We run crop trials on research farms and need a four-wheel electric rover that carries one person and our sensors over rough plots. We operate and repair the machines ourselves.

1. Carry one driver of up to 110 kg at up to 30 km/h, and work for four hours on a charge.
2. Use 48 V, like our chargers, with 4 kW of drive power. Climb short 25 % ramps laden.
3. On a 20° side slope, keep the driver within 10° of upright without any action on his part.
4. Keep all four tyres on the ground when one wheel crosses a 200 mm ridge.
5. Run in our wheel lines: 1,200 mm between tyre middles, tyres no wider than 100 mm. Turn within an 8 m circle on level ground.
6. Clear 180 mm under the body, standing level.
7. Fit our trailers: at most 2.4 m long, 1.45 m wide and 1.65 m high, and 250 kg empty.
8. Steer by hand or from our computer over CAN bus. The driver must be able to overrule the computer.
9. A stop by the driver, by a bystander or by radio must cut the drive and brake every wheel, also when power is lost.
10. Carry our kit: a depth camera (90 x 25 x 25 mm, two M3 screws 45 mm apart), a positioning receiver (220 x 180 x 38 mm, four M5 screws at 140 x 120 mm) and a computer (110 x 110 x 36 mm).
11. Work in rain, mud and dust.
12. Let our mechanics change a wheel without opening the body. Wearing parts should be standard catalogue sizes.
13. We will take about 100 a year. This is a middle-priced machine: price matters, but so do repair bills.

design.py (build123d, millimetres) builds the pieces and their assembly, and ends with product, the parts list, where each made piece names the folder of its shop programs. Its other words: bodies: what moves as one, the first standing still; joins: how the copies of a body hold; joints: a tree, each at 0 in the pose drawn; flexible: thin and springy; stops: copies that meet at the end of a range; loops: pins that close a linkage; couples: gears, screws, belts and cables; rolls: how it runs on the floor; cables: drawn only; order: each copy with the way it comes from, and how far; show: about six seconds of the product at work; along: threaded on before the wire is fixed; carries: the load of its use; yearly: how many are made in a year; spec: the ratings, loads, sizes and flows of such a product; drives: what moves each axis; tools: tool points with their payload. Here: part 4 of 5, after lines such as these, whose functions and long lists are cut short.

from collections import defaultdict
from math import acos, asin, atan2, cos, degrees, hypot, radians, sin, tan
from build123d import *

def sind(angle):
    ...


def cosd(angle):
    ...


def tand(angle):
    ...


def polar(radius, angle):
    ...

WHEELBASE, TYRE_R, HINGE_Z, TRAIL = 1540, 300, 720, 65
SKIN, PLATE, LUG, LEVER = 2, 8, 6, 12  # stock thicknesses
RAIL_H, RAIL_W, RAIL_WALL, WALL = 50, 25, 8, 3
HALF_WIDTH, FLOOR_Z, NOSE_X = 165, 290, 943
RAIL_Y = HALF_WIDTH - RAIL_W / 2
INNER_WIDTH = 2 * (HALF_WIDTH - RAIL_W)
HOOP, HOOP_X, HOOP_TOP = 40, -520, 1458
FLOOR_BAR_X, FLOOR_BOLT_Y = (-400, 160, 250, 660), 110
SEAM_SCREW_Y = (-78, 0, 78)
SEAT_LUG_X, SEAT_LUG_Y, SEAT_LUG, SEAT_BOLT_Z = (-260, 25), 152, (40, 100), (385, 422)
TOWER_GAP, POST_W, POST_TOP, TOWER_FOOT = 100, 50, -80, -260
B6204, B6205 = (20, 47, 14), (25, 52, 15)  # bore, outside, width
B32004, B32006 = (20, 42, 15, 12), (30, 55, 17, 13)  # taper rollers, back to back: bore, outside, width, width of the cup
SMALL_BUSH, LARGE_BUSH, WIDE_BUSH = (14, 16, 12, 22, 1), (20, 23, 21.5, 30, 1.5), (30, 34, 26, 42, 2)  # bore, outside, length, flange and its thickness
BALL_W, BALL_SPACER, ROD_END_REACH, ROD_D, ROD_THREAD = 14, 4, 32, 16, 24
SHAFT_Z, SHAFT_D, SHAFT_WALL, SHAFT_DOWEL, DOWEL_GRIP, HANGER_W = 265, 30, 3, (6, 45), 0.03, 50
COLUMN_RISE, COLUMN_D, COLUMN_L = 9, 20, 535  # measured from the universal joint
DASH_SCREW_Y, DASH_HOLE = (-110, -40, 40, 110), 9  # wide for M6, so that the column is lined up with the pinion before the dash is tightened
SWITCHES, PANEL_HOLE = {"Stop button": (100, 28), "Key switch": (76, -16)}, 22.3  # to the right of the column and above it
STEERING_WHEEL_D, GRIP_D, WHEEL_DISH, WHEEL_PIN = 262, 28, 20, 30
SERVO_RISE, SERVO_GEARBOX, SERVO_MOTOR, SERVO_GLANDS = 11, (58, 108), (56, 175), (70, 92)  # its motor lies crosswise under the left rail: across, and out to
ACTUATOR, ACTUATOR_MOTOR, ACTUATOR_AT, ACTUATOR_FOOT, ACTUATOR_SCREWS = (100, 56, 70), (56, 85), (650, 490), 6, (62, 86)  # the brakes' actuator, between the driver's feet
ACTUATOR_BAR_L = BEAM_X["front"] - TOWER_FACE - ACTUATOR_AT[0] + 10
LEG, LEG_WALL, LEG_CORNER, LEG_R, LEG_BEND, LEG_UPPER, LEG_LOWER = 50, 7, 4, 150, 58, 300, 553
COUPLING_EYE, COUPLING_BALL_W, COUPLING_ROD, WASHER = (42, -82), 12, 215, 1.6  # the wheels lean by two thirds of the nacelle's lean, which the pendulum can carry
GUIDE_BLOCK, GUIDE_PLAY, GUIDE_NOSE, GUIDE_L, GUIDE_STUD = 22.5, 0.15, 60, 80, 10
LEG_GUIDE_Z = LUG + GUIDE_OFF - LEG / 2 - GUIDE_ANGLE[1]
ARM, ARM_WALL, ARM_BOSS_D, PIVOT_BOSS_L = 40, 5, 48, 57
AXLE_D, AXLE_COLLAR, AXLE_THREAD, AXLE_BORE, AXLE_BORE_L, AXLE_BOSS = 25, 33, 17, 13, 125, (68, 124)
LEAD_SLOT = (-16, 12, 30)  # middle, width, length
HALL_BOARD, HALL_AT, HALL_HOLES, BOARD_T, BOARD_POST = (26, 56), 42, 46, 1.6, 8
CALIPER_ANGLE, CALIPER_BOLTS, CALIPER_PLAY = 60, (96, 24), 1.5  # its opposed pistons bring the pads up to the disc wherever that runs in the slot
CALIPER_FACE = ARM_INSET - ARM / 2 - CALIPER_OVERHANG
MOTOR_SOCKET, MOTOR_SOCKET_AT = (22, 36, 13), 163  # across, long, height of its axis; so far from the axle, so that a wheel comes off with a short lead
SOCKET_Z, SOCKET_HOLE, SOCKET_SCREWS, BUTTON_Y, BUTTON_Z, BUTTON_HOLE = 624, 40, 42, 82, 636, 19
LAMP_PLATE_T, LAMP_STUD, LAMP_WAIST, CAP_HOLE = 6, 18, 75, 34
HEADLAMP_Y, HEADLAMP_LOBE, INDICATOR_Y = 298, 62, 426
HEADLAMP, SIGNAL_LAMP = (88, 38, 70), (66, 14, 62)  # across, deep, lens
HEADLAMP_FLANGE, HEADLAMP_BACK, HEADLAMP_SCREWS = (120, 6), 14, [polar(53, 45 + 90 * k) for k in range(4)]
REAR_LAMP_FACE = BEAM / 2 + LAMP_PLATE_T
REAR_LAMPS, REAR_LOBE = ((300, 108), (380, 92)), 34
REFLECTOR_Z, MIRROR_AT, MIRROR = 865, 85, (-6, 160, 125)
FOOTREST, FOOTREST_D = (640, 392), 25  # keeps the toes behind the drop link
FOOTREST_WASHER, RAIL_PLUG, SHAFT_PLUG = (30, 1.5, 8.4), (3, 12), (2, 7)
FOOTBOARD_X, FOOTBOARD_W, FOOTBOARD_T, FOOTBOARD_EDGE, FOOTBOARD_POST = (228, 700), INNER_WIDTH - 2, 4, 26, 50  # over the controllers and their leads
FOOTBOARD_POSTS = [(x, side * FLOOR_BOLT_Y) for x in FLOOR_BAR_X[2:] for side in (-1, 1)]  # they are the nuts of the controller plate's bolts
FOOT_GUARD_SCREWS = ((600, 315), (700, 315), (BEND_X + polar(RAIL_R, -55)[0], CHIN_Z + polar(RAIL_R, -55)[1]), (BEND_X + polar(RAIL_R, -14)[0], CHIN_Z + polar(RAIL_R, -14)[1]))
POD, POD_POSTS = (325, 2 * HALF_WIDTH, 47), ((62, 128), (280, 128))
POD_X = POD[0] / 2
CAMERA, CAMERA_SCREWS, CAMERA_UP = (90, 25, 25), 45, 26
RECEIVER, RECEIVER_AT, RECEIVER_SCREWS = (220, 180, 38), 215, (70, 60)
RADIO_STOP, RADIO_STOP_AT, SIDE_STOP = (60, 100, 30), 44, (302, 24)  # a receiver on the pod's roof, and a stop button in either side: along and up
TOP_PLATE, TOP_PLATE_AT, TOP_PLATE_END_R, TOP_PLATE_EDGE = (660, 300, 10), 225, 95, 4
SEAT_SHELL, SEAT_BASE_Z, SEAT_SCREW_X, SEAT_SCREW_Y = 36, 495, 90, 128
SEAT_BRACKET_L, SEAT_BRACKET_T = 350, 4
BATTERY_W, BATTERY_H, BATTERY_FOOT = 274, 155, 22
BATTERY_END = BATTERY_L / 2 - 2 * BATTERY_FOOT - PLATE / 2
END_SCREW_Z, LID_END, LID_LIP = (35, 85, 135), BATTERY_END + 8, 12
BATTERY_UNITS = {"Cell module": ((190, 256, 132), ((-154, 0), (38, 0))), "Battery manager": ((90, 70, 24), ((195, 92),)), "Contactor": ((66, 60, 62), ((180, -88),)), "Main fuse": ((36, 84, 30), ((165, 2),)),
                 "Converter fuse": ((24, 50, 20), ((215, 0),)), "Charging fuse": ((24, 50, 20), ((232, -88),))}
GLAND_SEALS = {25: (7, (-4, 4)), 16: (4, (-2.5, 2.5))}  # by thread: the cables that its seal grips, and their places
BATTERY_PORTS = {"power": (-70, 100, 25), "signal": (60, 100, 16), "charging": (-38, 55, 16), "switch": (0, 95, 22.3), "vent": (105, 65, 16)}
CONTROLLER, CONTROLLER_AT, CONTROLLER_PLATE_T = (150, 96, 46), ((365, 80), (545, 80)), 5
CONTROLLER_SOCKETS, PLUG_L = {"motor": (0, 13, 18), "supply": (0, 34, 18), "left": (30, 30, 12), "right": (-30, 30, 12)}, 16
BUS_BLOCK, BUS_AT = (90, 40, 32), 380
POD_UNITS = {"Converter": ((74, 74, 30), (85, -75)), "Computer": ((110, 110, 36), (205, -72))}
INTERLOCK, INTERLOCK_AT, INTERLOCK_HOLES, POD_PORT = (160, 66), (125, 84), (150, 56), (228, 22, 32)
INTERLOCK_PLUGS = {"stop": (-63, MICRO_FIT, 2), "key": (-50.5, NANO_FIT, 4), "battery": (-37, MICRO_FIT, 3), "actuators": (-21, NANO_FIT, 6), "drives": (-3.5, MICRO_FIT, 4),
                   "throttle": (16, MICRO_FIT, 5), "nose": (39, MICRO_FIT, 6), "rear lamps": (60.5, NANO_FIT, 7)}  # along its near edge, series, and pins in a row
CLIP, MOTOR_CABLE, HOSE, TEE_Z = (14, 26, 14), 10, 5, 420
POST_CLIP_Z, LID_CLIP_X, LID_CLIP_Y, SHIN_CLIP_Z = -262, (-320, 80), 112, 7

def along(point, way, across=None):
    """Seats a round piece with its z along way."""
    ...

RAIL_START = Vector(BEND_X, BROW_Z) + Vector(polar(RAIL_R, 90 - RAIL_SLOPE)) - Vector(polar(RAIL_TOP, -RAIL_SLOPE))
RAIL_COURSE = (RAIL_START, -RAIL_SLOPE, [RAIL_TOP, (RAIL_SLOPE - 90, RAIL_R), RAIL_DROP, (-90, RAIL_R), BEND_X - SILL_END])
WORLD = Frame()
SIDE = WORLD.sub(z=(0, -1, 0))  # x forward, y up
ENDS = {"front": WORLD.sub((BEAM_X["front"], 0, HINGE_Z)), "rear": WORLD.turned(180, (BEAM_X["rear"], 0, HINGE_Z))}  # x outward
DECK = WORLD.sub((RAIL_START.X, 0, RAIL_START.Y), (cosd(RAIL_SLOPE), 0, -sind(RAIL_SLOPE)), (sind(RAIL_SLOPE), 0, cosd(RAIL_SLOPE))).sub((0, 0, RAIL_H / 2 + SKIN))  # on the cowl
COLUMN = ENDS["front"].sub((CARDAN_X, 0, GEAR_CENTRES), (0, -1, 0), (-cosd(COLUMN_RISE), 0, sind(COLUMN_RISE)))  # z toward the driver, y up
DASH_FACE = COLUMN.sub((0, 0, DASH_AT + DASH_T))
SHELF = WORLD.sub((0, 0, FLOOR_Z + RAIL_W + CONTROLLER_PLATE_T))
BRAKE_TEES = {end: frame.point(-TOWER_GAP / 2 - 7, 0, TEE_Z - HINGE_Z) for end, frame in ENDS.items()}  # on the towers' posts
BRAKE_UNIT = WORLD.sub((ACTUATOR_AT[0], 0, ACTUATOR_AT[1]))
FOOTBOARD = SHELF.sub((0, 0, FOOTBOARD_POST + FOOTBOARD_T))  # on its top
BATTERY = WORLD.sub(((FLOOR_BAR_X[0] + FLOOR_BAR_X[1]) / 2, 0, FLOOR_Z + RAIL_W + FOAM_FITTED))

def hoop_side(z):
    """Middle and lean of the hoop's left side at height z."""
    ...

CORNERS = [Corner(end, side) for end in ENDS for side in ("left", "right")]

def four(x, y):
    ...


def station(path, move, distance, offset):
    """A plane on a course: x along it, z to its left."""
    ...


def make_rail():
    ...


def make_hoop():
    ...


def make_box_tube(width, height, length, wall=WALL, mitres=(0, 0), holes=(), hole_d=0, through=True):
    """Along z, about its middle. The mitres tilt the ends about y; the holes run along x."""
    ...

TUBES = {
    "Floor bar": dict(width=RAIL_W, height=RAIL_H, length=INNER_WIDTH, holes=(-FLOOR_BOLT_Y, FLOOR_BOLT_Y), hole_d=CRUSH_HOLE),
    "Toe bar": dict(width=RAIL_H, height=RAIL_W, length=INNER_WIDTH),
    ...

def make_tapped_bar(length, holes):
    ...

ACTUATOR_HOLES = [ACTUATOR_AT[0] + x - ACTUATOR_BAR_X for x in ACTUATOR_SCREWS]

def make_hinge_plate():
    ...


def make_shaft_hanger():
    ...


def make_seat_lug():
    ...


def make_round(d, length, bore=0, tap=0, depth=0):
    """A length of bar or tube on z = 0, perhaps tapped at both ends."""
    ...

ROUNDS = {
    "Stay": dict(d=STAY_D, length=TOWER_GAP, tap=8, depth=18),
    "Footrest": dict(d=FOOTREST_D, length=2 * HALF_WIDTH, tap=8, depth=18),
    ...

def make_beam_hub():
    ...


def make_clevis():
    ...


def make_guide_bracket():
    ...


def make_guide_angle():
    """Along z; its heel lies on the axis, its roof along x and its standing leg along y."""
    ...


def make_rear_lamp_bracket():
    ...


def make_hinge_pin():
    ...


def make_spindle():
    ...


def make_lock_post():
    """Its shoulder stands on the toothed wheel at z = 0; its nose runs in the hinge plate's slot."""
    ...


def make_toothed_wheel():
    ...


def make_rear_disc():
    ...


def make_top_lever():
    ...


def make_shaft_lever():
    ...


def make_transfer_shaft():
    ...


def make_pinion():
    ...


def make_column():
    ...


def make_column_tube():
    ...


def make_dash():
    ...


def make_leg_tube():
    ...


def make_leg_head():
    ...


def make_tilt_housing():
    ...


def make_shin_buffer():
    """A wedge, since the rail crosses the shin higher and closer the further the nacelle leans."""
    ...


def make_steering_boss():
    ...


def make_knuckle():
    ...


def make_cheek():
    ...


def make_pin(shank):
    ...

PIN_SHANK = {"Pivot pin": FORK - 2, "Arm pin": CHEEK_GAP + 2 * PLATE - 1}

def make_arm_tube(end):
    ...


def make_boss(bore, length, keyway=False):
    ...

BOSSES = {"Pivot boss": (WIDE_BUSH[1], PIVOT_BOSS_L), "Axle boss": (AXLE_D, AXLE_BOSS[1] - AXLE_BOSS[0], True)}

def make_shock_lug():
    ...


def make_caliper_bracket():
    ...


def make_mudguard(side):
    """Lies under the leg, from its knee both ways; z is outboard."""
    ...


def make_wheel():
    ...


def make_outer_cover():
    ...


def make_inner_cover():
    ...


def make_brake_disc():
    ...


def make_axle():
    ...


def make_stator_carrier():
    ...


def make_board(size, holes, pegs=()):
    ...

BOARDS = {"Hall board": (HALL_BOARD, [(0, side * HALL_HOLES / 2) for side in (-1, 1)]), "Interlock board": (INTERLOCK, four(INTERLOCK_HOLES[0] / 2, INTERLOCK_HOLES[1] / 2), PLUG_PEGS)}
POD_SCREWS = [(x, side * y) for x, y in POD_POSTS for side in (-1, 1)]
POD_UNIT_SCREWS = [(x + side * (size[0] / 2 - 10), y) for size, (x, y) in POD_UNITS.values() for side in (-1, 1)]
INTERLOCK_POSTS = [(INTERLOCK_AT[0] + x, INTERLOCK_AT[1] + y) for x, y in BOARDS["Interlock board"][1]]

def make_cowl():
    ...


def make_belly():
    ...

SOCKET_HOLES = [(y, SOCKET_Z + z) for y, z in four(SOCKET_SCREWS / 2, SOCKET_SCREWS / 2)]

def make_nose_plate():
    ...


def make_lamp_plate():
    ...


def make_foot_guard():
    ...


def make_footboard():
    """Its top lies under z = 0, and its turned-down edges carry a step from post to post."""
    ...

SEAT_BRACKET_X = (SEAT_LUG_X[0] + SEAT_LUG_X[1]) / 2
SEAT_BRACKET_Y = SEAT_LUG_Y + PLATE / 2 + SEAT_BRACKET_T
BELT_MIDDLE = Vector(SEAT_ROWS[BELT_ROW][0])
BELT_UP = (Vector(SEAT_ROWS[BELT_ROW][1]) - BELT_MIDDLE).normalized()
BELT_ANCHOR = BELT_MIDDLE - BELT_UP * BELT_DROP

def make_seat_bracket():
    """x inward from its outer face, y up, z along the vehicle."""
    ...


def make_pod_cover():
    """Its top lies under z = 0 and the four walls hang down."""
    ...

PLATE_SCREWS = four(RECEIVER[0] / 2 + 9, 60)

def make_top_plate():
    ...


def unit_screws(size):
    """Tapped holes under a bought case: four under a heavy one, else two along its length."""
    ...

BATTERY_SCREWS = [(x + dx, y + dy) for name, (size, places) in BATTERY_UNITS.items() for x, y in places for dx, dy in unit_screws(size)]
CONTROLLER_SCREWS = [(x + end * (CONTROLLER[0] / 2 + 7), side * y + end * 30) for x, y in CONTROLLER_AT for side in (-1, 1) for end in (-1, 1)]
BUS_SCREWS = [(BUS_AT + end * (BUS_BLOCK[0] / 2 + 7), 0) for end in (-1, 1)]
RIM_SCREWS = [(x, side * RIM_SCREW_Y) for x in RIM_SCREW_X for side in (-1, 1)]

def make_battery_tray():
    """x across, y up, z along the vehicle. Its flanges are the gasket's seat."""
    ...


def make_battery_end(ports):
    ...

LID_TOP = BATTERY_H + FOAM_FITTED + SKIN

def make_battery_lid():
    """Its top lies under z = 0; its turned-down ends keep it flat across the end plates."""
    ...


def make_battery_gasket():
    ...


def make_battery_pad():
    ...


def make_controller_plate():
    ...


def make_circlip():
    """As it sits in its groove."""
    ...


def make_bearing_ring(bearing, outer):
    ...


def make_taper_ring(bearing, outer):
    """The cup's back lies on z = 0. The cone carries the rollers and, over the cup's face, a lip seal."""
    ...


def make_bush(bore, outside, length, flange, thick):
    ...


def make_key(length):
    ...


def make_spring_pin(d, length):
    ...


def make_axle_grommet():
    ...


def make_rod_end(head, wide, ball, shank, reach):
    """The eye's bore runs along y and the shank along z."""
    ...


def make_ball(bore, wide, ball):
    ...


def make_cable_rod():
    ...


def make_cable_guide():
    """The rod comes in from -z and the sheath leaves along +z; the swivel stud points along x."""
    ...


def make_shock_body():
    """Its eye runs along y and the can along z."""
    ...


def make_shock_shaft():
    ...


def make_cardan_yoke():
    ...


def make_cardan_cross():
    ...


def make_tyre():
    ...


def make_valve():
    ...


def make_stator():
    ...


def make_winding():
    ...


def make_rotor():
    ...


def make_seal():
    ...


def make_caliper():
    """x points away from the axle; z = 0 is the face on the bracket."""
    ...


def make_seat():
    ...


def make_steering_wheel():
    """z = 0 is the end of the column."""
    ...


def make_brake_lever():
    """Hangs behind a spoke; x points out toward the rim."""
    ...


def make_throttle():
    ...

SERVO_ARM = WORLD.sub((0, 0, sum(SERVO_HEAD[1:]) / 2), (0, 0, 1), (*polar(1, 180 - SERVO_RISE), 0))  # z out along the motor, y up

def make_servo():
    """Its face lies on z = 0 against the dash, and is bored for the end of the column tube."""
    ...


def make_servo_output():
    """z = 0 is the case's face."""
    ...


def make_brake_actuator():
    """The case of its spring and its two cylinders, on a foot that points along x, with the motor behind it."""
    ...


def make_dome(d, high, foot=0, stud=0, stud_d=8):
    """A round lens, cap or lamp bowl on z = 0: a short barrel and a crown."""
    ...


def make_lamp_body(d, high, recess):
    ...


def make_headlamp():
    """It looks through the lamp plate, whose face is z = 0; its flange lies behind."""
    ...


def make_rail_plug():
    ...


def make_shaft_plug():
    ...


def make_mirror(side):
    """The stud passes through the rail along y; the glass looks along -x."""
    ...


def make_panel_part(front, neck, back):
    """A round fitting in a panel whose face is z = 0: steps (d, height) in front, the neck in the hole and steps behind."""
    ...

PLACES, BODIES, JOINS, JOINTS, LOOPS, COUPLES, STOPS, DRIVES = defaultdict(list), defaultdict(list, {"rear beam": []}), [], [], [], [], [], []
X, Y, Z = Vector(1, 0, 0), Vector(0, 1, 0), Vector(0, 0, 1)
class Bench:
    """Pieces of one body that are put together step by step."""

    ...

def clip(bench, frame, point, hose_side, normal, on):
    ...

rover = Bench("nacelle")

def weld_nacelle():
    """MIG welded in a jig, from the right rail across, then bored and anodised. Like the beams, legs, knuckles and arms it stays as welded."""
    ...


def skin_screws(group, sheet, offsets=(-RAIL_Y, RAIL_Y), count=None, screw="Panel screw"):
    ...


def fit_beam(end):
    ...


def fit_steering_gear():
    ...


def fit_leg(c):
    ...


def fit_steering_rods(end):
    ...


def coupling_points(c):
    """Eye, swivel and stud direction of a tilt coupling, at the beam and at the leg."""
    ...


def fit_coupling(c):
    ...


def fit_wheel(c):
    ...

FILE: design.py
def fit_electrics():
    rover.put("Belly", SIDE.at(), -Z, 80)
    skin_screws("belly", SKIN)
    skin_screws("belly", SKIN, SEAM_SCREW_Y, 1)
    for piece, bars in (("Long crush tube", FLOOR_BAR_X[:2]), ("Crush tube", FLOOR_BAR_X[2:])):
        rover.fasten(piece, [(x, side * FLOOR_BOLT_Y, FLOOR_Z) for x in bars for side in (-1, 1)], Z)
    tray = Bench("nacelle", "controllers")
    tray.put("Controller plate", Pos(Z=FLOOR_Z + RAIL_W))
    cases = [tray.put("Controller", c.controller.at()) for c in CORNERS]
    tray.put("Bus block", SHELF.at(BUS_AT))
    tray.fasten("Button screw M5x8", [SHELF.point(x, y, 3) for x, y in CONTROLLER_SCREWS + BUS_SCREWS], Z)
    for c, case in zip(CORNERS, cases):
        for y, z, d in CONTROLLER_SOCKETS.values():
            tray.put("Power plug" if d > 12 else "Signal plug", along(c.controller.point(CONTROLLER[0] / 2, y, z), c.controller.x, Y), c.controller.x, 20, press=[case])  # pushed in, then locked by its ring
    rover.mount(tray, [Z * 60, X * -100, Z * 100], 0)

    box, upright = Bench("nacelle", "battery"), BATTERY.sub(x=(0, 1, 0), z=(1, 0, 0))
    trough = box.put("Battery tray", upright.at())
    for standoff in box.fasten("Clinch standoff", [BATTERY.point(x, y, BATTERY_H - SKIN) for x, y in RIM_SCREWS], Z, 20):
        JOINS.append([standoff, trough, "press"])
    box.steps[-1]["from"] = list(-Z)
    for piece, end in (("Battery back", -1), ("Battery front", 1)):  # bedded in polyurethane sealant, then screwed
        box.put(piece, upright.at(0, 0, end * BATTERY_END), Z, 160, glue=[trough])
    for side in (-1, 1):
        box.fasten("Button screw M4x12", [BATTERY.point(end * BATTERY_END, side * BATTERY_W / 2, z) for end in (-1, 1) for z in END_SCREW_Z], Y * side)
    for piece, (_, places) in BATTERY_UNITS.items():
        for x, y in places:
            box.put(piece, BATTERY.at(x, y, SKIN), Z, 160)
    box.fasten("Button screw M5x12", [BATTERY.point(x, y) for x, y in BATTERY_SCREWS], -Z)  # with sealant under their heads
    for port, piece, nut in (("power", "Power gland", "Panel nut M25"), ("signal", "Signal gland", "Panel nut M16"), ("charging", "Signal gland", "Panel nut M16"),
                             ("switch", "Service switch", "Panel nut M22"), ("vent", "Vent plug", "Panel nut M16")):
        y, z, _ = BATTERY_PORTS[port]
        box.put(piece, upright.at(y, z, BATTERY_END + PLATE / 2), X, 60)
        box.fasten(nut, [upright.point(y, z, BATTERY_END - PLATE / 2)], -X, 45)
    box.put("Battery gasket", BATTERY.at(0, 0, BATTERY_H), Z, 30, glue=[trough, "Battery back-1", "Battery front-1"])  # self-adhesive
    lid = box.put("Battery lid", BATTERY.at(0, 0, LID_TOP), Z, 30)
    for x in LID_CLIP_X:
        for side in (-1, 1):
            clip(box, WORLD, (x, side * LID_CLIP_Y, BATTERY.origin.Z + LID_TOP), (0, side, 0), (0, 0, 1), lid)
    box.fasten("Button screw M4x12", [BATTERY.point(x, y, LID_TOP) for x, y in RIM_SCREWS], Z)
    for x in FLOOR_BAR_X[:2]:
        rover.put("Battery pad", Pos(x, 0, FLOOR_Z + RAIL_W))
    rover.mount(box, Z, 200)
    rover.fasten("Button screw M6x40", [(x, side * FLOOR_BOLT_Y, FLOOR_Z - SKIN) for x in FLOOR_BAR_X for side in (-1, 1)], -Z, 50)
    rover.fasten("Lock nut M6", [(x, side * FLOOR_BOLT_Y, BATTERY.origin.Z + SKIN) for x in FLOOR_BAR_X[:2] for side in (-1, 1)], Z, 15)
    rover.fasten("Footboard post", [SHELF.point(x, y) for x, y in FOOTBOARD_POSTS], Z, 15)
    rover.put("Footboard", FOOTBOARD.at(), [Z * 30, Y * 320])
    rover.fasten("Button screw M6x16", [FOOTBOARD.point(x, y) for x, y in FOOTBOARD_POSTS], Z)
    rover.put("Brake actuator", BRAKE_UNIT.at())
    rover.fasten("Button screw M6x16", [BRAKE_UNIT.point(x, 0, ACTUATOR_FOOT) for x in ACTUATOR_SCREWS], Z)


def lamp(bench, body, face, way, high, side=1):
    """side is -1 for a lamp that goes in from behind."""
    parts = bench.unit([(body, along(face, way, Y)), (body + " lens", along(face + way * (high - 4), way))], way * side, 60)
    JOINS.append([*parts, "glue"])  # sealed by its maker


def signal_lamp(bench, body, face, way):
    lamp(bench, body, face, way, SIGNAL_LAMP[1])
    bench.fasten("Lock nut M8", [face - way * LAMP_PLATE_T], -way, 14)


def fit_bodywork():
    seat = Bench("nacelle", "seat")
    seat.put("Seat", Location())
    for side in (1, -1):
        seat.put("Seat bracket", along((SEAT_BRACKET_X, side * SEAT_BRACKET_Y, 0), X * -side, Y * -side), -Z, 40)
    seat.fasten("Button screw M8x20", [(SEAT_BRACKET_X + x, y, SEAT_BASE_Z - SEAT_BRACKET_T) for x, y in four(SEAT_SCREW_X, SEAT_SCREW_Y)], -Z)
    belt = seat.seat("Lap belt", along(SIDE.point(*BELT_MIDDLE), Y.cross(SIDE.way(*BELT_UP)), Y))
    seat.steps.append({"put": [belt], "in_place": "opened"})  # two halves that are bolted on and then buckled
    for side in (1, -1):
        seat.fasten("Bolt M10x20", [SIDE.point(BELT_ANCHOR.X, BELT_ANCHOR.Y, -side * (SEAT_BRACKET_Y - SEAT_BRACKET_T))], Y * -side)
        seat.fasten("Lock nut M10", [SIDE.point(BELT_ANCHOR.X, BELT_ANCHOR.Y, -side * (SEAT_BRACKET_Y + 2))], Y * side)
    rover.mount(seat, Z, 110)
    for side in (1, -1):
        rover.fasten("Button screw M8x12", [(x, side * SEAT_BRACKET_Y, z) for x in SEAT_LUG_X for z in SEAT_BOLT_Z], Y * side, 20)
        rover.put("Foot guard", SIDE.at(0, 0, -side * (HALF_WIDTH + SKIN / 2)), Y * side, 30)
        rover.fasten("Panel screw", [(x, side * (HALF_WIDTH + SKIN), z) for x, z in FOOT_GUARD_SCREWS], Y * side, 20)
        y, lean = hoop_side(REFLECTOR_Z)
        way = Vector(0, side * cosd(lean), -sind(lean))
        rover.put("Reflector", along(Vector(HOOP_X, side * y, REFLECTOR_Z) + way * (HOOP / 2), way), way, 20, glue=["Hoop-1"])
        rover.put("Rail plug", along(SIDE.point(RAIL_START.X, RAIL_START.Y, -side * RAIL_Y), -DECK.x, DECK.z), -DECK.x, 20, press=[f"Rail-{1 + (side > 0)}"])
        foot = SIDE.point(*station(RAIL_COURSE, 0, MIRROR_AT, 0).origin)
        rover.put("Crush tube", along(foot + Y * (side * INNER_WIDTH / 2), Y * side), Y * side, 30)
        rover.put("Left mirror" if side > 0 else "Right mirror", Pos(foot + Y * (side * HALF_WIDTH)), Y * side, 50)
        rover.fasten("Washer M8", [foot + Y * (side * INNER_WIDTH / 2)], Y * -side, 16)
        rover.fasten("Lock nut M8", [foot + Y * (side * (INNER_WIDTH / 2 - WASHER))], Y * -side, 16)
    rover.put("Footrest", along((FOOTREST[0], -HALF_WIDTH, FOOTREST[1]), Y), [Z * 50, X * -200, Z * 100])
    for side in (1, -1):
        for piece, lift in (("Large washer M8", 0), ("Button screw M8x20", FOOTREST_WASHER[1])):
            rover.fasten(piece, [(FOOTREST[0], side * (HALF_WIDTH + SKIN + lift), FOOTREST[1])], Y * side, 24)

    nose, face = Bench("nacelle", "nose"), WORLD.sub((NOSE_X + SKIN, 0, 0), (0, 1, 0), (1, 0, 0))
    nose.put("Nose plate", face.at(0, 0, -SKIN))
    nose.put("Charging socket", face.at(0, SOCKET_Z), X, 50)
    nose.fasten("Button screw M4x12", [face.point(y, z, 4) for y, z in SOCKET_HOLES], X)
    nose.fasten("Lock nut M4", [face.point(y, z, -SKIN) for y, z in SOCKET_HOLES], -X, 12)
    nose.fasten("Push button", [face.point(side * BUTTON_Y, BUTTON_Z) for side in (-1, 1)], X, 40)
    nose.fasten("Panel nut M19", [face.point(side * BUTTON_Y, BUTTON_Z, -SKIN) for side in (-1, 1)], -X, 35)
    rover.mount(nose, X, 50)
    skin_screws("nose", SKIN)

    cowl = Bench("nacelle", "cowl")
    sheet = cowl.put("Cowl", SIDE.at())
    cowl.put("Grommet", DECK.at(*POD_PORT[:2]), DECK.z, 15, press=[sheet])  # held by its two lips
    for piece, (_, place) in POD_UNITS.items():
        cowl.put(piece, DECK.at(*place), DECK.z, 40)
    cowl.fasten("Button screw M5x12", [DECK.point(x, y, -SKIN) for x, y in POD_UNIT_SCREWS], -DECK.z)
    cowl.fasten("Board post M3x12", [DECK.point(x, y) for x, y in INTERLOCK_POSTS], DECK.z)
    cowl.fasten("Button screw M3x6", [DECK.point(x, y, -SKIN) for x, y in INTERLOCK_POSTS], -DECK.z)
    cowl.put("Interlock board", DECK.at(*INTERLOCK_AT, 12), DECK.z, 30)
    cowl.fasten("Button screw M3x6", [DECK.point(x, y, 12 + BOARD_T) for x, y in INTERLOCK_POSTS], DECK.z)
    rover.mount(cowl, (X + Z).normalized(), 80)
    skin_screws("cowl", SKIN)

    pod, roof = Bench("nacelle", "pod"), DECK.sub((0, 0, POD[2]))
    pod.put("Pod cover", roof.at(POD_X))
    for side in (1, -1):
        wall = DECK.point(SIDE_STOP[0], side * HALF_WIDTH, SIDE_STOP[1])
        pod.put("Stop button", along(wall, Y * side), Y * side, 60)
        pod.fasten("Panel nut M22", [wall - Y * (side * SKIN)], Y * -side, 50)
    pod.put("Radio stop", roof.at(RADIO_STOP_AT), DECK.z, 30)
    pod.fasten("Button screw M5x12", [roof.point(RADIO_STOP_AT + x, y, -SKIN) for x, y in unit_screws(RADIO_STOP)], -DECK.z)
    eye = DECK.sub((POD[0], 0, CAMERA_UP), (0, 1, 0), (1, 0, 0))
    pod.unit([("Camera", eye.at()), ("Camera glass", eye.at(0, 0, CAMERA[2] - 1.5))], DECK.x, 30)
    pod.fasten("Button screw M3x6", [eye.point(side * CAMERA_SCREWS / 2, 0, -SKIN) for side in (-1, 1)], -DECK.x, 12)
    pod.fasten("Pod post", [DECK.point(x, y) for x, y in POD_SCREWS], DECK.z)
    pod.steps[-1]["from"] = list(-DECK.z)
    pod.fasten("Button screw M5x12", [roof.point(x, y) for x, y in POD_SCREWS], DECK.z)
    aerial = Bench("nacelle", "aerial")
    aerial.put("Receiver", roof.at(RECEIVER_AT))
    aerial.put("Top plate", roof.at(TOP_PLATE_AT, 0, RECEIVER[2]), DECK.z, 30)
    aerial.fasten("Plate screw", [roof.point(RECEIVER_AT + x, y, RECEIVER[2] - 3) for x, y in PLATE_SCREWS], -DECK.z, 15)
    pod.mount(aerial, DECK.z, 30)
    pod.fasten("Button screw M5x12", [roof.point(RECEIVER_AT + x, y, -SKIN) for x, y in four(*RECEIVER_SCREWS)], -DECK.z)
    rover.mount(pod, DECK.z, 60)
    for x, y in POD_SCREWS:
        rover.fasten("Button screw M5x12", [DECK.point(x, y, -SKIN)], -DECK.z, 70, past=[Y * y])

    lamps, front = Bench("nacelle", "lamp plate"), face.sub((0, HINGE_Z, LAMP_PLATE_T))
    plate = lamps.put("Lamp plate", front.at(0, 0, -LAMP_PLATE_T))
    for side in (1, -1):
        lamp(lamps, "Headlamp", front.point(side * HEADLAMP_Y), X, HEADLAMP[1], -1)
        lamps.fasten("Button screw M4x12", [front.point(side * HEADLAMP_Y + y, z) for y, z in HEADLAMP_SCREWS], X)
        signal_lamp(lamps, "Indicator", front.point(side * INDICATOR_Y), X)
    lamps.put("Hinge cap", front.at(), X, 20, press=[plate])
    rover.mount(lamps, X, 40)
    skin_screws("lamp", SKIN + LAMP_PLATE_T, screw="Long panel screw")
    rover.body = "rear beam"
    for c in CORNERS[2:]:
        for (y, z), piece in zip(REAR_LAMPS, ("Tail lamp", "Indicator")):
            signal_lamp(rover, piece, c.beam.point(REAR_LAMP_FACE, y, z), c.beam.x)


def copies(name, piece):
    return [place * piece for place in PLACES[name]]


def put_together():
    """Screws in tapped holes are set with thread locker; all other nuts lock themselves or each other. The rod ends' bolts are class 10.9."""
    weld_nacelle()
    fit_electrics()
    for end in ENDS:
        fit_beam(end)
    for corner in CORNERS:
        fit_leg(corner)
        fit_coupling(corner)
    fit_steering_gear()
    for end in ENDS:
        fit_steering_rods(end)
    fit_bodywork()
    for corner in CORNERS:
        fit_wheel(corner)


put_together()

# ---------------------------------------------------------------- cables and hoses

# Supply rails
#   50 V: two 7S 80 Ah modules, 85 A at full power and 200 A for seconds, by 16 mm2 through the 125 A slow fuse, service switch and
#         precharged contactor to the bus block; its fused ways feed the four controllers (50 A peak each), the steering servo (20 A peak)
#         and the brake actuator's motor (3 A). Ahead of the contactor, a 5 A fuse feeds the converter through one pole of the key switch.
#   Charging: 15 A from the socket, through its own 20 A fuse to the cells' side of the contactor and back through the battery manager's
#         charging port, which stays open to the charger after a flat pack has tripped it, and keeps the socket dead until a charger is there.
#         The key may be off; the plug opens the socket's pilot contact, so that the rover cannot be driven while it is plugged in.
#   12 V: the converter, 10 A, feeds the computer (2 A) and, through the board's 7.5 A fuse, the contactor's coil (1 A), the brake
#         actuator's magnet (0.5 A), the radio stop's receiver (0.1 A) and the lamps (3 A).
#   5 V:  each controller feeds its motor's Hall board; the first one also feeds the throttle; the computer feeds the camera.
# Drivers and inputs
#   Hub motors: one controller each, by the 10 mm cable (three 4 mm2 phases, five Hall wires and the winding's thermistor) down beam and leg
#         to the socket on the arm, and on by the wheel's own short lead through the axle. A controller cuts its current back from 120 C.
#   Steering servo: its own driver and encoder, on the CAN bus by the actuators' lead; the computer reads the nacelle's lean from the receiver.
#   Throttle and brake switches: the throttle lead, through the board, to the controllers' signal chain, which also carries the CAN bus.
#   Cells: each module's taps and thermistors go to the battery manager, which also lies in the minus lead.
#   Stop circuit: key, stop button, the pod's two side buttons, the nose's stop button, the socket's pilot, the battery manager's fault contact,
#         the radio stop's receiver (12 V, 0.1 A from the board) and the computer's own stop contact
#         in series feed the board's two relays. These close only when the key is turned to start with both dropped out, and then hold
#         themselves. Their contacts and the three stop buttons' second ones, in series, feed the contactor's coil and the brake actuator's magnet:
#         opening any of them cuts all five drives and lets the spring apply all four brakes, until the key is turned again.
#   Lamps: the rockers on the throttle work the lamps and the left and right indicators, and the brake levers' switches the stop lights;
#         the nose's other button works the hazard flashers.
#   Brakes: one lever to the front calipers and one to the rear, by 5 mm hoses through the actuator's two cylinders.
# The pod sheds rain and drains along its lower edge; its units are sealed and its board is varnished.
CABLES = []
LOOM, POWER, BEAM_ENTRY = "black rubber", "orange rubber", 78
OVER_LID, BESIDE_POST = BATTERY.origin.Z + LID_TOP + CLIP[2] / 2, (POST_W + CLIP[2]) / 2  # in their clips
UNDER_BOARD, SIDE_LANE = FOOTBOARD.origin.Z - FOOTBOARD_T - 6, 131.5  # under the footboard, between the controllers and beside them


def run(body, *corners, frame=WORLD, radius=None):
    """A stretch that is fixed to one body, given by its corners."""
    return body, [corner if isinstance(corner, Vector) else frame.point(*corner) for corner in corners], radius


def cable(d, finish, *runs):
    """The corners of a run are rounded; between two runs the cable hangs free."""
    through = []
    for body, points, radius in runs:
        ways = [(b - a).normalized() for a, b in zip(points, points[1:])]
        stations = [(points[0], ways[0])]
        for corner, before, after in zip(points[1:], ways, ways[1:]):
            reach = (radius or 3.3 * d) * tand(before.get_angle(after) / 2)
            stations += [(corner - before * reach, before), (corner + after * reach, after)]
        stations.append((points[-1], ways[-1]))
        kept = [now for now, then in zip(stations, stations[1:]) if (then[0] - now[0]).dot(now[1]) > 1] + stations[-1:]
        through += [[body, list(point), list(way)] for point, way in kept]
    CABLES.append({"d": d, "finish": finish, "through": through})


def plug_end(c, socket, out=0):
    y, z, _ = CONTROLLER_SOCKETS[socket]
    return c.controller.point(CONTROLLER[0] / 2 + PLUG_L + out, 0, z) + Y * y


def bight(c, x, y=BESIDE_POST):
    """From the clip on the tower's post. It makes the line some 300 long to the beam, where full lean asks 245."""
    return [c.beam.point(x, *corner) for corner in ((y, -215), (135, -215), (135, -145), (101, -145))]


def down_the_leg(c, off):
    """Through the clips on beam and leg, to a loop that ends between the cheeks; off is 0 for the motor cable and 9 for the hose."""
    lie = LEG / 2 + CLIP[2] / 2
    thigh, shin = c.leg_side, c.housing
    return [run(f"{c.end} beam", (-10 - off, BEAM_ENTRY, -68), (-10 - off, BEAM_ENTRY, -lie), (-10 - off, 250, -lie), (-10 - off, 285, -58), frame=c.beam),
            run(f"{c.name} leg", thigh.point(95, -55 - off, -lie), thigh.point(135, -off, -lie), thigh.point(250, -off, -lie), shin.point(-lie, 450, SHIN_CLIP_Z + off), shin.point(-lie, 215, SHIN_CLIP_Z + off), shin.point(-lie - 18, 160, SHIN_CLIP_Z + off + 6), radius=60)]


def wire_corner(c):
    arm, front, lie = f"{c.name} arm", c.end == "front", ARM / 2 + CLIP[2] / 2
    side, end = c.beam.y.Y, c.arm_length
    tower = [c.beam.point(-10, 100, -352), c.beam.point(-10, BESIDE_POST, -352)]
    if front:
        floor = [plug_end(c, "motor"), plug_end(c, "motor", 14), c.beam.point(-135, 88, -365), c.beam.point(-70, 100, -352)]
    else:
        floor = [plug_end(c, "motor"), plug_end(c, "motor", 65), Vector(205, side * LID_CLIP_Y, OVER_LID), Vector(-440, side * LID_CLIP_Y, OVER_LID), Vector(-560, side * 100, 400)]
    socket, level = end - MOTOR_SOCKET_AT, -ARM / 2 - MOTOR_SOCKET[2]
    cable(MOTOR_CABLE, LOOM, run("nacelle", *floor, *tower, *bight(c, -10)), *down_the_leg(c, 0),
          run(arm, (-16, 66, -6), (-14, lie + 2, 0), (30, lie, 0), (72, lie, 0), (114, lie - 2, -lie - 4), (146, 0, -lie), (178, 0, -lie), (202, 0, level), (socket - MOTOR_SOCKET[1] / 2, 0, level), frame=c.arm))
    plug = socket + MOTOR_SOCKET[1] / 2 + PLUG_L
    cable(MOTOR_CABLE, LOOM, run(arm, (plug, 0, level), (plug + 30, 0, level), (plug + 62, -62, level + 12), (end - 55, -62, 90), c.axle.point(0, 0, -AXLE_BOSS[1] - 80), c.axle.point(0, 0, LEAD_SLOT[0] - 14), frame=c.arm))
    for y in (-3.2, 0, 3.2):  # phases
        cable(3, POWER, run(arm, (0, y, LEAD_SLOT[0] - 14), (0, y, -13), (-24, y, -13), (*polar(52, 180 - 9 * y), -22), (*polar(75, 180 - 9 * y), -22), frame=c.axle))
    cable(2, LOOM, run(arm, (-3, 0, LEAD_SLOT[0] - 14), (-3, 0, -7), (8 - HALL_AT, 0, -7), frame=c.axle))
    cable(1.5, LOOM, run(arm, (-8 - HALL_AT, 0, -7), (*polar(58, 184), -7), (*polar(58, 195), -21), (*polar(75, 195), -21), frame=c.axle))  # to the Hall sensors and the thermistor
    union = c.axle.turned(CALIPER_ANGLE)
    tee = BRAKE_TEES[c.end] + Y * (side * 14)
    cable(HOSE, LOOM, run("nacelle", tee, tee + Y * (side * (BESIDE_POST - 14)), c.beam.point(-19, BESIDE_POST, TEE_Z - HINGE_Z), *bight(c, -19)), *down_the_leg(c, 9),
          run(arm, (-10, 64, -15), (-8, lie + 2, -9), (30, lie, -9), (66, lie, -9), (109, lie + 4, -lie - 13), (149, 9, -lie), (182, 9, -lie), (205, 22, -lie - 12), (300, 70, -lie - 12), union.point(CALIPER_BOLTS[0] + 45, 0, 12 - CALIPER_FACE), union.point(CALIPER_BOLTS[0] + 20, 0, 12 - CALIPER_FACE), frame=c.arm))

    (eye, swivel, _), (leg_eye, leg_swivel, _) = coupling_points(c)
    out, up = (swivel - eye).normalized(), (leg_swivel - leg_eye).normalized()
    cable(8, LOOM, run(f"{c.name} beam rod", eye + out * COUPLING_ROD, eye + out * (COUPLING_ROD + 2)), run(f"{c.name} beam guide", swivel + out * (GUIDE_L - 5), swivel + out * GUIDE_L),
          run(f"{c.name} leg", c.beam.point(-90, 410, -75), c.beam.point(-220, 335, -60), c.housing.point(-62, 480, -30), c.housing.point(-35, 440, LEG_GUIDE_Z), leg_swivel + up * (GUIDE_L + 85), leg_swivel + up * (GUIDE_L + 30), radius=80),
          run(f"{c.name} leg guide", leg_swivel + up * GUIDE_L, leg_swivel + up * (GUIDE_L - 5)), run(f"{c.name} leg rod", leg_eye + up * (COUPLING_ROD + 2), leg_eye + up * COUPLING_ROD))

    bus = SHELF.point(BUS_AT, side * 9, 20) + c.beam.x * (BUS_BLOCK[0] / 2)
    turn = plug_end(c, "supply", 32)
    cable(9, POWER, run("nacelle", bus, Vector(turn.X, bus.Y, bus.Z), turn, plug_end(c, "supply")))


def board_end(name, lane):
    """From a terminal of the interlock board, down through the grommet."""
    x, (px, py, _) = INTERLOCK_AT[0] + INTERLOCK_PLUGS[name][0], POD_PORT
    dx, dy = polar(8.5, lane)
    return [DECK.point(x, INTERLOCK_AT[1] - INTERLOCK[1] / 2 + 2, 18), DECK.point(x, py + dy, 18), DECK.point(px + dx, py + dy, 18), DECK.point(px + dx, py + dy, -22)]


def wire_battery():
    (a, _), (b, _) = BATTERY_UNITS["Cell module"][1]
    top, wall = SKIN + BATTERY_UNITS["Cell module"][0][2], BATTERY_END
    (py, pz, _), (_, kz, _) = BATTERY_PORTS["power"], BATTERY_PORTS["switch"]
    for corners in ([(a + 60, 100, top + 4), (b - 60, 100, top + 4)],  # the modules in series
                    [(b + 95, 55, 110), (165, 55, 110), (165, 20, 32)],  # to the fuse
                    [(170, -25, 32), (170, -25, 60), (170, 0, kz), (wall - 38, 0, kz)],  # to the service switch
                    [(wall - 30, -10, kz), (wall - 30, -40, kz), (190, -75, kz - 6), (190, -75, 64)],  # to the contactor
                    [(b + 95, 95, 80), (170, 95, 80), (170, 95, 26)]):  # minus, to the battery manager
        cable(7, POWER, run("nacelle", *corners, frame=BATTERY))
    for start, shift in (([(175, py - 4, 64), (175, py - 4, pz)], -4), ([(215, 92, 26), (215, 92, 70), (185, -20, 70), (175, py + 4, pz)], 4)):
        cable(7, POWER, run("nacelle", *start, (wall + 52, py + shift, pz), (wall + 72, 2 * shift, BUS_LUG.Z - BATTERY.origin.Z), BUS_LUG + Vector(-25, 2 * shift), frame=BATTERY))
    cable(3, LOOM, run("nacelle", (195, 70, 26), (195, 70, 48), (200, -58, 48), frame=BATTERY))  # fault contact to the contactor's coil
    cable(3, LOOM, run("nacelle", (205, -58, 34), (205, -46, 34), (215, -18, 34), (215, -18, 22), frame=BATTERY, radius=9))  # plus, from the contactor's input to the converter's fuse
    cable(3, LOOM, run("nacelle", (222, 64, 26), (222, 64, 40), (222, 18, 40), (222, 18, 22), frame=BATTERY))  # and minus
    for x, y in ((a + 80, 112), (b + 80, 120)):  # cell taps and thermistors
        cable(3, LOOM, run("nacelle", (x, y, top), (x, y, top + 12), (200, y, top + 12), (200, y, 26), frame=BATTERY))


def down_the_nose(y, z=350):
    """Under the cowl, ahead of the front beam and along the floor, out of the way of the driver's feet."""
    return [Vector(800, y, 900), Vector(888, y, 850), Vector(888, y, 725), Vector(905, y, 690), Vector(905, y, 500), Vector(845, y, z), Vector(712, y, z)]


def beside_controllers(side, z):
    return [Vector(685, side * SIDE_LANE, z), Vector(222, side * SIDE_LANE, z)]

def wire_nacelle():
    (cx, cy), (mx, my) = (place for _, place in POD_UNITS.values())
    px, py, _ = POD_PORT
    (sy, sz, _), (hy, hz, _), (gland_a, gland_b) = BATTERY_PORTS["signal"], BATTERY_PORTS["charging"], GLAND_SEALS[16][1]
    feed_in, feed_out = (DASH_FACE.point(*SWITCHES["Key switch"], -42) + COLUMN.way(x, -4, 0) for x in (-5, 5))
    cable(4, POWER, run("nacelle", *[BATTERY.point(*p) for p in ((215, 0, 22), (215, 0, 60), (212, sy + gland_a, sz), (315, sy + gland_a, sz))], *beside_controllers(1, 345)[::-1], *down_the_nose(114, 345)[::-1],
                        Vector(730, 60, 890), Vector(700, -55, 880), feed_in - COLUMN.z * 50, feed_in))
    cable(4, POWER, run("nacelle", feed_out, feed_out - COLUMN.z * 40, DECK.point(px + 8, py - 2, -50), DECK.point(px + 8, py - 2, 18), DECK.point(cx + 5, py - 2, 18), DECK.point(cx + 5, cy + 37, 18)))
    for gland, z, inside in ((gland_a, 345, [(228, hy + gland_a, hz), (228, -72, hz), (228, -72, 22)]), (gland_b, 351, [(224, hy + gland_b, hz), (224, 78, hz), (224, 78, 26)])):  # charging, plus and minus
        cable(4, POWER, run("nacelle", (NOSE_X - 14, -19, SOCKET_Z + gland), (NOSE_X - 14, -50, SOCKET_Z + gland), *down_the_nose(-116 + gland, z)[4:], *beside_controllers(-1, z),
                            *[BATTERY.point(*p) for p in ((325, -100, hz), (312, hy + gland, hz), *inside)]))
    cable(4, POWER, run("nacelle", (232, -104, 22), (232, -104, 42), (213, -104, 42), frame=BATTERY))  # from the charging fuse to the contactor's input
    signal, supply = ([DASH_FACE.point(*SERVO_ARM.point(x, -SERVO_GEARBOX[0] / 2 - drop, at)) for x, drop in ((-150, 50), (0, 50), (0, 10))] for at in SERVO_GLANDS)  # under the dash
    cable(5, POWER, run("nacelle", BUS_LUG + Vector(25, 8, -1), BUS_LUG + Vector(100, 8, -1), Vector(600, 16, UNDER_BOARD), Vector(706, 16, UNDER_BOARD), *down_the_nose(96, UNDER_BOARD - 6)[-2::-1], Vector(710, 96, 880), *supply))
    cable(4, POWER, run("nacelle", BUS_LUG + Vector(25, -8, -1.5), BUS_LUG + Vector(100, -8, -1.5), Vector(600, 0, UNDER_BOARD), Vector(716, 0, UNDER_BOARD), Vector(716, 0, 450),
                        BRAKE_UNIT.point(-65, 0, -40), BRAKE_UNIT.point(-65, 0, (ACTUATOR[2] - ACTUATOR_MOTOR[0]) / 2 + 1)))
    cable(4, LOOM, run("nacelle", *board_end("actuators", -145), *signal))
    cable(4, LOOM, run("nacelle", *board_end("actuators", -180), Vector(695, -30, 890), Vector(695, -30, 630), BRAKE_UNIT.point(-20, 0, ACTUATOR[2] + 35), BRAKE_UNIT.point(-20, 0, ACTUATOR[2])))
    for corners in ([(cx - 37, cy, 18), (14, cy, 18), (14, INTERLOCK_AT[1], 18), (INTERLOCK_AT[0] - INTERLOCK[0] / 2 + 2, INTERLOCK_AT[1], 18)],  # 12 V to the board
                    [(cx + 37, cy, 18), (mx - 55, cy, 18)],  # 12 V to the computer
                    [(mx + 55, my + 20, 20), (295, my + 20, 20), (295, 0, CAMERA_UP), (POD[0], 0, CAMERA_UP)],
                    [(RECEIVER_AT, my + 55, 28), (RECEIVER_AT, 0, 28), (RECEIVER_AT, 0, POD[2])],
                    [(mx + 55, my + 40, 12), (285, my + 40, 12), (285, INTERLOCK_AT[1], 18), (INTERLOCK_AT[0] + INTERLOCK[0] / 2 - 2, INTERLOCK_AT[1], 18)],  # CAN and the computer's own stop contact
                    [(RADIO_STOP_AT, 0, POD[2]), (RADIO_STOP_AT, 0, 28), (RADIO_STOP_AT, 146, 28), (119, 146, 18), (119, 115, 18)],  # radio stop to the board's far edge
                    [(SIDE_STOP[0] - 4, 123, 24), (SIDE_STOP[0] - 4, 102, 24), (255, 102, 24), (215, 142, 20), (131, 142, 18), (131, 115, 18)],  # left side button to the board
                    [(SIDE_STOP[0] + 4, -123, 24), (SIDE_STOP[0] + 4, -100, 24), (SIDE_STOP[0] + 4, -75, 36), (SIDE_STOP[0] + 4, 75, 36), (SIDE_STOP[0] + 4, 100, 24), (SIDE_STOP[0] + 4, 123, 24)]):  # and on to the right one
        cable(4, LOOM, run("nacelle", *corners, frame=DECK))
    for name, lane, (y, up) in zip(("stop", "key"), (90, 130), SWITCHES.values()):
        back = DASH_FACE.point(y, up + 4, -42)
        cable(4, LOOM, run("nacelle", *board_end(name, lane), back + Vector(45, -0.3 * back.Y, 30), back - COLUMN.z * 32, back))
    cable(4, LOOM, run("nacelle", *board_end("battery", 50), *down_the_nose(120, 351), *beside_controllers(1, 351), *[BATTERY.point(*p) for p in ((320, sy + gland_b, sz), (225, sy + gland_b, sz), (215, sy + 20, 26))]))
    cable(4, LOOM, run("nacelle", *board_end("drives", -105), *down_the_nose(102), plug_end(CORNERS[0], "left", 16) - Y * 14, plug_end(CORNERS[0], "left")))
    for (first, a), (second, b) in (((0, "right"), (1, "left")), ((3, "left"), (2, "right"))):
        cable(4, LOOM, run("nacelle", plug_end(CORNERS[first], a), plug_end(CORNERS[first], a, 16), plug_end(CORNERS[second], b, 16), plug_end(CORNERS[second], b)))
    ends = [(plug_end(CORNERS[k], "right"), plug_end(CORNERS[k], "right", 13)) for k in (1, 3)]
    cable(4, LOOM, run("nacelle", *ends[0], *[Vector(point.X, -SIDE_LANE, 338) for _, point in ends], *ends[1][::-1], radius=12))

    top = COLUMN.sub((0, 0, COLUMN_L + WHEEL_DISH - 2.5))
    cable(4, LOOM, run("nacelle", *board_end("throttle", 190), Vector(675, 70, 900), Vector(660, 75, 765), Vector(520, 40, 765)), run("column", (0, -40, -200), (0, -40, -140), (0, -70, -70), (0, -70, -30), frame=top))
    for side, end in ((1, "front"), (-1, "rear")):
        cable(2.5, LOOM, run("column", (side * 15, -60, -12), (side * 60, -60, -12), (side * 60, -14, -12), frame=top))  # brake switch
        y = side * ACTUATOR[1] / 4
        inlet, outlet = BRAKE_UNIT.point(ACTUATOR[0] / 4, y, ACTUATOR[2] + 8), BRAKE_UNIT.point(ACTUATOR[0] / 2 + 8, y, ACTUATOR[2] / 2)
        cable(HOSE, LOOM, run("column", (-side * 62, 0, -80), (-side * 62, 0, -110), (-side * 6, -48, -170), (-side * 6, -48, -205), frame=top), run("nacelle", (520, y, 740), (inlet.X, y, 740), inlet))
        tee = BRAKE_TEES[end] - ENDS[end].x * 14
        onward = [(728, y + 8, tee.Z)] if end == "front" else [(728, -26, UNDER_BOARD), (205, -26, UNDER_BOARD), (205, -90, OVER_LID), (-440, -90, OVER_LID), (-480, 0, tee.Z)]
        cable(HOSE, LOOM, run("nacelle", outlet, (728, y + side * 8, outlet.Z), *onward, tee))

    studs, back = NOSE_X + SKIN + LAMP_PLATE_T - LAMP_STUD, NOSE_X + SKIN - HEADLAMP_BACK
    cable(4, LOOM, run("nacelle", *board_end("nose", -65), *down_the_nose(-96)[:4], (900, -BUTTON_Y, BUTTON_Z + 20), (902, -BUTTON_Y, BUTTON_Z), (915, -BUTTON_Y, BUTTON_Z)))
    cable(3, LOOM, run("nacelle", Vector(920, 9 - BUTTON_Y, BUTTON_Z), Vector(920, -40, BUTTON_Z), Vector(920, -20, 660), Vector(920, 20, 660), Vector(920, 40, BUTTON_Z), Vector(920, BUTTON_Y - 9, BUTTON_Z)))
    cable(3, LOOM, run("nacelle", (925, BUTTON_Y - 9, BUTTON_Z), (925, 50, BUTTON_Z), (925, 40, SOCKET_Z), (925, 19, SOCKET_Z)))  # the socket's pilot
    for side in (1, -1):  # the lamps' wires pass the buttons in the nose's lead
        cable(4, LOOM, run("nacelle", (920, side * (BUTTON_Y + 9), BUTTON_Z), (920, side * 118, BUTTON_Z), (888, side * 128, 690), (888, side * 185, 700), (912, side * HEADLAMP_Y, HINGE_Z), (back, side * HEADLAMP_Y, HINGE_Z)))
        cable(3, LOOM, run("nacelle", (back, side * (HEADLAMP_Y + 20), HINGE_Z), (back - 12, side * (HEADLAMP_Y + 24), HINGE_Z), (studs - 18, side * INDICATOR_Y, HINGE_Z), (studs, side * INDICATOR_Y, HINGE_Z)))
    for c in CORNERS[2:]:
        side, ((y1, z1), (y2, z2)), stud = c.beam.y.Y, REAR_LAMPS, REAR_LAMP_FACE - LAMP_STUD
        start = [*board_end("rear lamps", 10 if side > 0 else -28), *down_the_nose(side * 126, 357), *beside_controllers(side, 357), (200, side * 128, 380), (192, side * (LID_CLIP_Y + 9), OVER_LID), (-440, side * (LID_CLIP_Y + 9), OVER_LID), (-560, side * 112, 400)]
        cable(4, LOOM, run("nacelle", *start, c.beam.point(-28, 112, -345), c.beam.point(-28, BESIDE_POST + 9, -345), *bight(c, -28, BESIDE_POST + 9)),
              run("rear beam", (-30, BEAM_ENTRY, -70), (-30, BEAM_ENTRY, -20), (-30, 230, -20), (-30, 240, 50), (-5, y1, z1), (stud, y1, z1), frame=c.beam))
        cable(3, LOOM, run("rear beam", (stud - 2, y1 + 4, z1), (5, y1 + 35, z1 + 5), (2, y2, z2), (stud, y2, z2), frame=c.beam))


BUS_LUG = SHELF.point(BUS_AT, 0, BUS_BLOCK[2] + 3.5)  # leads lie flat on the bus block's studs
for corner in CORNERS:
    wire_corner(corner)
wire_battery()
wire_nacelle()

if __name__ == "__main__":
    assembly = Compound(children=[
        *copies("Rail", make_rail()),  # Rail
        *copies("Hoop", make_hoop()),  # Hoop
        *copies("Floor bar", make_box_tube(**TUBES["Floor bar"])),  # Floor bar
        *copies("Toe bar", make_box_tube(**TUBES["Toe bar"])),  # Toe bar
        *copies("Nose bar", make_box_tube(**TUBES["Nose bar"])),  # Nose bar
        *copies("Seam bar", make_box_tube(**TUBES["Seam bar"])),  # Seam bar
        *copies("Hoop foot bar", make_box_tube(**TUBES["Hoop foot bar"])),  # Hoop foot bar
        *copies("Hoop middle bar", make_box_tube(**TUBES["Hoop middle bar"])),  # Hoop middle bar
        *copies("Hoop upper bar", make_box_tube(**TUBES["Hoop upper bar"])),  # Hoop upper bar
        *copies("Front spine", make_box_tube(**TUBES["Front spine"])),  # Front spine
        *copies("Rear spine", make_box_tube(**TUBES["Rear spine"])),  # Rear spine
        *copies("Tower tie", make_box_tube(**TUBES["Tower tie"])),  # Tower tie
        *copies("Tower post", make_box_tube(**TUBES["Tower post"])),  # Tower post
        *copies("Dash bar", make_tapped_bar(INNER_WIDTH, DASH_SCREW_Y)),  # Dash bar
        *copies("Actuator bar", make_tapped_bar(ACTUATOR_BAR_L, ACTUATOR_HOLES)),  # Actuator bar
        *copies("Hinge plate", make_hinge_plate()),  # Hinge plate
        *copies("Shaft hanger", make_shaft_hanger()),  # Shaft hanger
        *copies("Seat lug", make_seat_lug()),  # Seat lug
        *copies("Beam hub", make_beam_hub()),  # Beam hub
        *copies("Half beam", make_box_tube(**TUBES["Half beam"])),  # Half beam
        *copies("Clevis", make_clevis()),  # Clevis
        *copies("Beam guide bracket", make_guide_bracket()),  # Beam guide bracket
        *copies("Rear lamp bracket", make_rear_lamp_bracket()),  # Rear lamp bracket
        *copies("Hinge pin", make_hinge_pin()),  # Hinge pin
        *copies("Spindle", make_spindle()),  # Spindle
        *copies("Lock post", make_lock_post()),  # Lock post
        *copies("Stay", make_round(**ROUNDS["Stay"])),  # Stay
        *copies("Footrest", make_round(**ROUNDS["Footrest"])),  # Footrest
        *copies("Steering rod", make_round(**ROUNDS["Steering rod"])),  # Steering rod
        *copies("Drop link", make_round(**ROUNDS["Drop link"])),  # Drop link
        *copies("Rock buffer", make_round(**ROUNDS["Rock buffer"])),  # Rock buffer
        *copies("Hinge spacer", make_round(**ROUNDS["Hinge spacer"])),  # Hinge spacer
        *copies("Pivot spacer", make_round(**ROUNDS["Pivot spacer"])),  # Pivot spacer
        *copies("Arm sleeve", make_round(**ROUNDS["Arm sleeve"])),  # Arm sleeve
        *copies("Seal sleeve", make_round(**ROUNDS["Seal sleeve"])),  # Seal sleeve
        *copies("Ball spacer", make_round(**ROUNDS["Ball spacer"])),  # Ball spacer
        *copies("Crush tube", make_round(**ROUNDS["Crush tube"])),  # Crush tube
        *copies("Long crush tube", make_round(**ROUNDS["Long crush tube"])),  # Long crush tube
        *copies("Knuckle spacer", make_round(**ROUNDS["Knuckle spacer"])),  # Knuckle spacer
        *copies("Spindle collar", make_round(**ROUNDS["Spindle collar"])),  # Spindle collar
        *copies("Hub ring", make_round(**ROUNDS["Hub ring"])),  # Hub ring
        *copies("Toothed wheel", make_toothed_wheel()),  # Toothed wheel
        *copies("Rear disc", make_rear_disc()),  # Rear disc
        *copies("Top lever", make_top_lever()),  # Top lever
        *copies("Shaft lever", make_shaft_lever()),  # Shaft lever
        *copies("Transfer shaft", make_transfer_shaft()),  # Transfer shaft
        *copies("Pinion", make_pinion()),  # Pinion
        *copies("Column", make_column()),  # Column
        *copies("Column tube", make_column_tube()),  # Column tube
        *copies("Dash", make_dash()),  # Dash
        *copies("Leg tube", make_leg_tube()),  # Leg tube
        *copies("Leg head", make_leg_head()),  # Leg head
        *copies("Tilt housing", make_tilt_housing()),  # Tilt housing
        *copies("Steering boss", make_steering_boss()),  # Steering boss
        *copies("Leg guide bracket", make_guide_angle()),  # Leg guide bracket
        *copies("Shin buffer", make_shin_buffer()),  # Shin buffer
        *copies("Left-hand mudguard", make_mudguard("left")),  # Left-hand mudguard
        *copies("Right-hand mudguard", make_mudguard("right")),  # Right-hand mudguard
        *copies("Knuckle", make_knuckle()),  # Knuckle
        *copies("Cheek", make_cheek()),  # Cheek
        *copies("Pivot pin", make_pin(PIN_SHANK["Pivot pin"])),  # Pivot pin
        *copies("Arm pin", make_pin(PIN_SHANK["Arm pin"])),  # Arm pin
        *copies("Front arm tube", make_arm_tube("front")),  # Front arm tube
        *copies("Rear arm tube", make_arm_tube("rear")),  # Rear arm tube
        *copies("Pivot boss", make_boss(*BOSSES["Pivot boss"])),  # Pivot boss
        *copies("Axle boss", make_boss(*BOSSES["Axle boss"])),  # Axle boss
        *copies("Shock lug", make_shock_lug()),  # Shock lug
        *copies("Caliper bracket", make_caliper_bracket()),  # Caliper bracket
        *copies("Wheel", make_wheel()),  # Wheel
        *copies("Outer cover", make_outer_cover()),  # Outer cover
        *copies("Inner cover", make_inner_cover()),  # Inner cover
        *copies("Brake disc", make_brake_disc()),  # Brake disc
        *copies("Axle", make_axle()),  # Axle
        *copies("Stator carrier", make_stator_carrier()),  # Stator carrier
        *copies("Hall board", make_board(*BOARDS["Hall board"])),  # Hall board
        *copies("Interlock board", make_board(*BOARDS["Interlock board"])),  # Interlock board
        *copies("Cowl", make_cowl()),  # Cowl
        *copies("Belly", make_belly()),  # Belly
        *copies("Nose plate", make_nose_plate()),  # Nose plate
        *copies("Foot guard", make_foot_guard()),  # Foot guard
        *copies("Footboard", make_footboard()),  # Footboard
        *copies("Seat bracket", make_seat_bracket()),  # Seat bracket
        *copies("Pod cover", make_pod_cover()),  # Pod cover
        *copies("Battery tray", make_battery_tray()),  # Battery tray
        *copies("Battery lid", make_battery_lid()),  # Battery lid
        *copies("Lamp plate", make_lamp_plate()),  # Lamp plate
        *copies("Controller plate", make_controller_plate()),  # Controller plate
        *copies("Battery back", make_battery_end(ports=False)),  # Battery back
        *copies("Battery front", make_battery_end(ports=True)),  # Battery front
        *copies("Battery gasket", make_battery_gasket()),  # Battery gasket
        *copies("Battery pad", make_battery_pad()),  # Battery pad
        *copies("Top plate", make_top_plate()),  # Top plate
        *copies("Tyre", make_tyre()),  # Tyre
        *copies("Valve", make_valve()),  # Valve
        *copies("Stator", make_stator()),  # Stator
        *copies("Stator winding", make_winding()),  # Stator winding
        *copies("Rotor", make_rotor()),  # Rotor
        *copies("Shaft seal", make_seal()),  # Shaft seal
        *copies("Caliper", make_caliper()),  # Caliper
        *copies("Shock body", make_shock_body()),  # Shock body
        *copies("Shock shaft", make_shock_shaft()),  # Shock shaft
        *copies("Cable guide", make_cable_guide()),  # Cable guide
        *copies("Cable rod", make_cable_rod()),  # Cable rod
        *copies("Cable rod ball", make_ball(8, COUPLING_BALL_W, 15.88)),  # Cable rod ball
        *copies("Rod end", make_rod_end(28, 10.5, 19.05, 10, 48)),  # Rod end
        *copies("Rod end ball", make_ball(10, BALL_W, 19.05)),  # Rod end ball
        *copies("Cardan yoke", make_cardan_yoke()),  # Cardan yoke
        *copies("Cardan cross", make_cardan_cross()),  # Cardan cross
        *copies("Bearing 32004 outer", make_taper_ring(B32004, outer=True)),  # Bearing 32004 outer
        *copies("Bearing 32004 inner", make_taper_ring(B32004, outer=False)),  # Bearing 32004 inner
        *copies("Bearing 32006 outer", make_taper_ring(B32006, outer=True)),  # Bearing 32006 outer
        *copies("Bearing 32006 inner", make_taper_ring(B32006, outer=False)),  # Bearing 32006 inner
        *copies("Bearing 6204 outer", make_bearing_ring(B6204, outer=True)),  # Bearing 6204 outer
        *copies("Bearing 6204 inner", make_bearing_ring(B6204, outer=False)),  # Bearing 6204 inner
        *copies("Bearing 6205 outer", make_bearing_ring(B6205, outer=True)),  # Bearing 6205 outer
        *copies("Bearing 6205 inner", make_bearing_ring(B6205, outer=False)),  # Bearing 6205 inner
        *copies("Small bush", make_bush(*SMALL_BUSH)),  # Small bush
        *copies("Large bush", make_bush(*LARGE_BUSH)),  # Large bush
        *copies("Wide bush", make_bush(*WIDE_BUSH)),  # Wide bush
        *copies("Circlip", make_circlip()),  # Circlip
        *copies("Key 8x7x18", make_key(18)),  # Key 8x7x18
        *copies("Key 8x7x32", make_key(32)),  # Key 8x7x32
        *copies("Shaft dowel", make_round(*SHAFT_DOWEL)),  # Shaft dowel
        *copies("Spring pin 4x12", make_spring_pin(4, 12)),  # Spring pin 4x12
        *copies("Spring pin 5x24", make_spring_pin(5, 24)),  # Spring pin 5x24
        *copies("Spring pin 6x40", make_spring_pin(6, 40)),  # Spring pin 6x40
        *copies("Seat", make_seat()),  # Seat
        *copies("Steering wheel", make_steering_wheel()),  # Steering wheel
        *copies("Brake lever", make_brake_lever()),  # Brake lever
        *copies("Thumb throttle", make_throttle()),  # Thumb throttle
        *copies("Steering servo", make_servo()),  # Steering servo
        *copies("Steering servo output", make_servo_output()),  # Steering servo output
        *copies("Brake actuator", make_brake_actuator()),  # Brake actuator
        *copies("Headlamp", make_headlamp()),  # Headlamp
        *copies("Headlamp lens", make_dome(HEADLAMP[2], 9, 3)),  # Headlamp lens
        *copies("Indicator", make_lamp_body(*SIGNAL_LAMP)),  # Indicator
        *copies("Indicator lens", make_dome(SIGNAL_LAMP[2], 14, 12)),  # Indicator lens
        *copies("Tail lamp", make_lamp_body(*SIGNAL_LAMP)),  # Tail lamp
        *copies("Tail lamp lens", make_dome(SIGNAL_LAMP[2], 14, 12)),  # Tail lamp lens
        *copies("Reflector", make_dome(55, 3, 5)),  # Reflector
        *copies("Left mirror", make_mirror("left")),  # Left mirror
        *copies("Right mirror", make_mirror("right")),  # Right mirror
        *copies("Hinge cap", make_panel_part([(42, 5), (36, 9), (26, 3)], (CAP_HOLE + 1, LAMP_PLATE_T), [])),  # Hinge cap
        *copies("Rail plug", make_rail_plug()),  # Rail plug
        *copies("Shaft plug", make_shaft_plug()),  # Shaft plug
        *copies("Axle grommet", make_axle_grommet()),  # Axle grommet
        *copies("Stop button", make_panel_part([(29.5, 11), (20, 9), (40, 15), (34, 4)], (22, 16), [(21, 26)])),  # Stop button
        *copies("Key switch", make_panel_part([(44, 4), (40, 30), (22, 4)], (22, 16), [(21, 26)])),  # Key switch
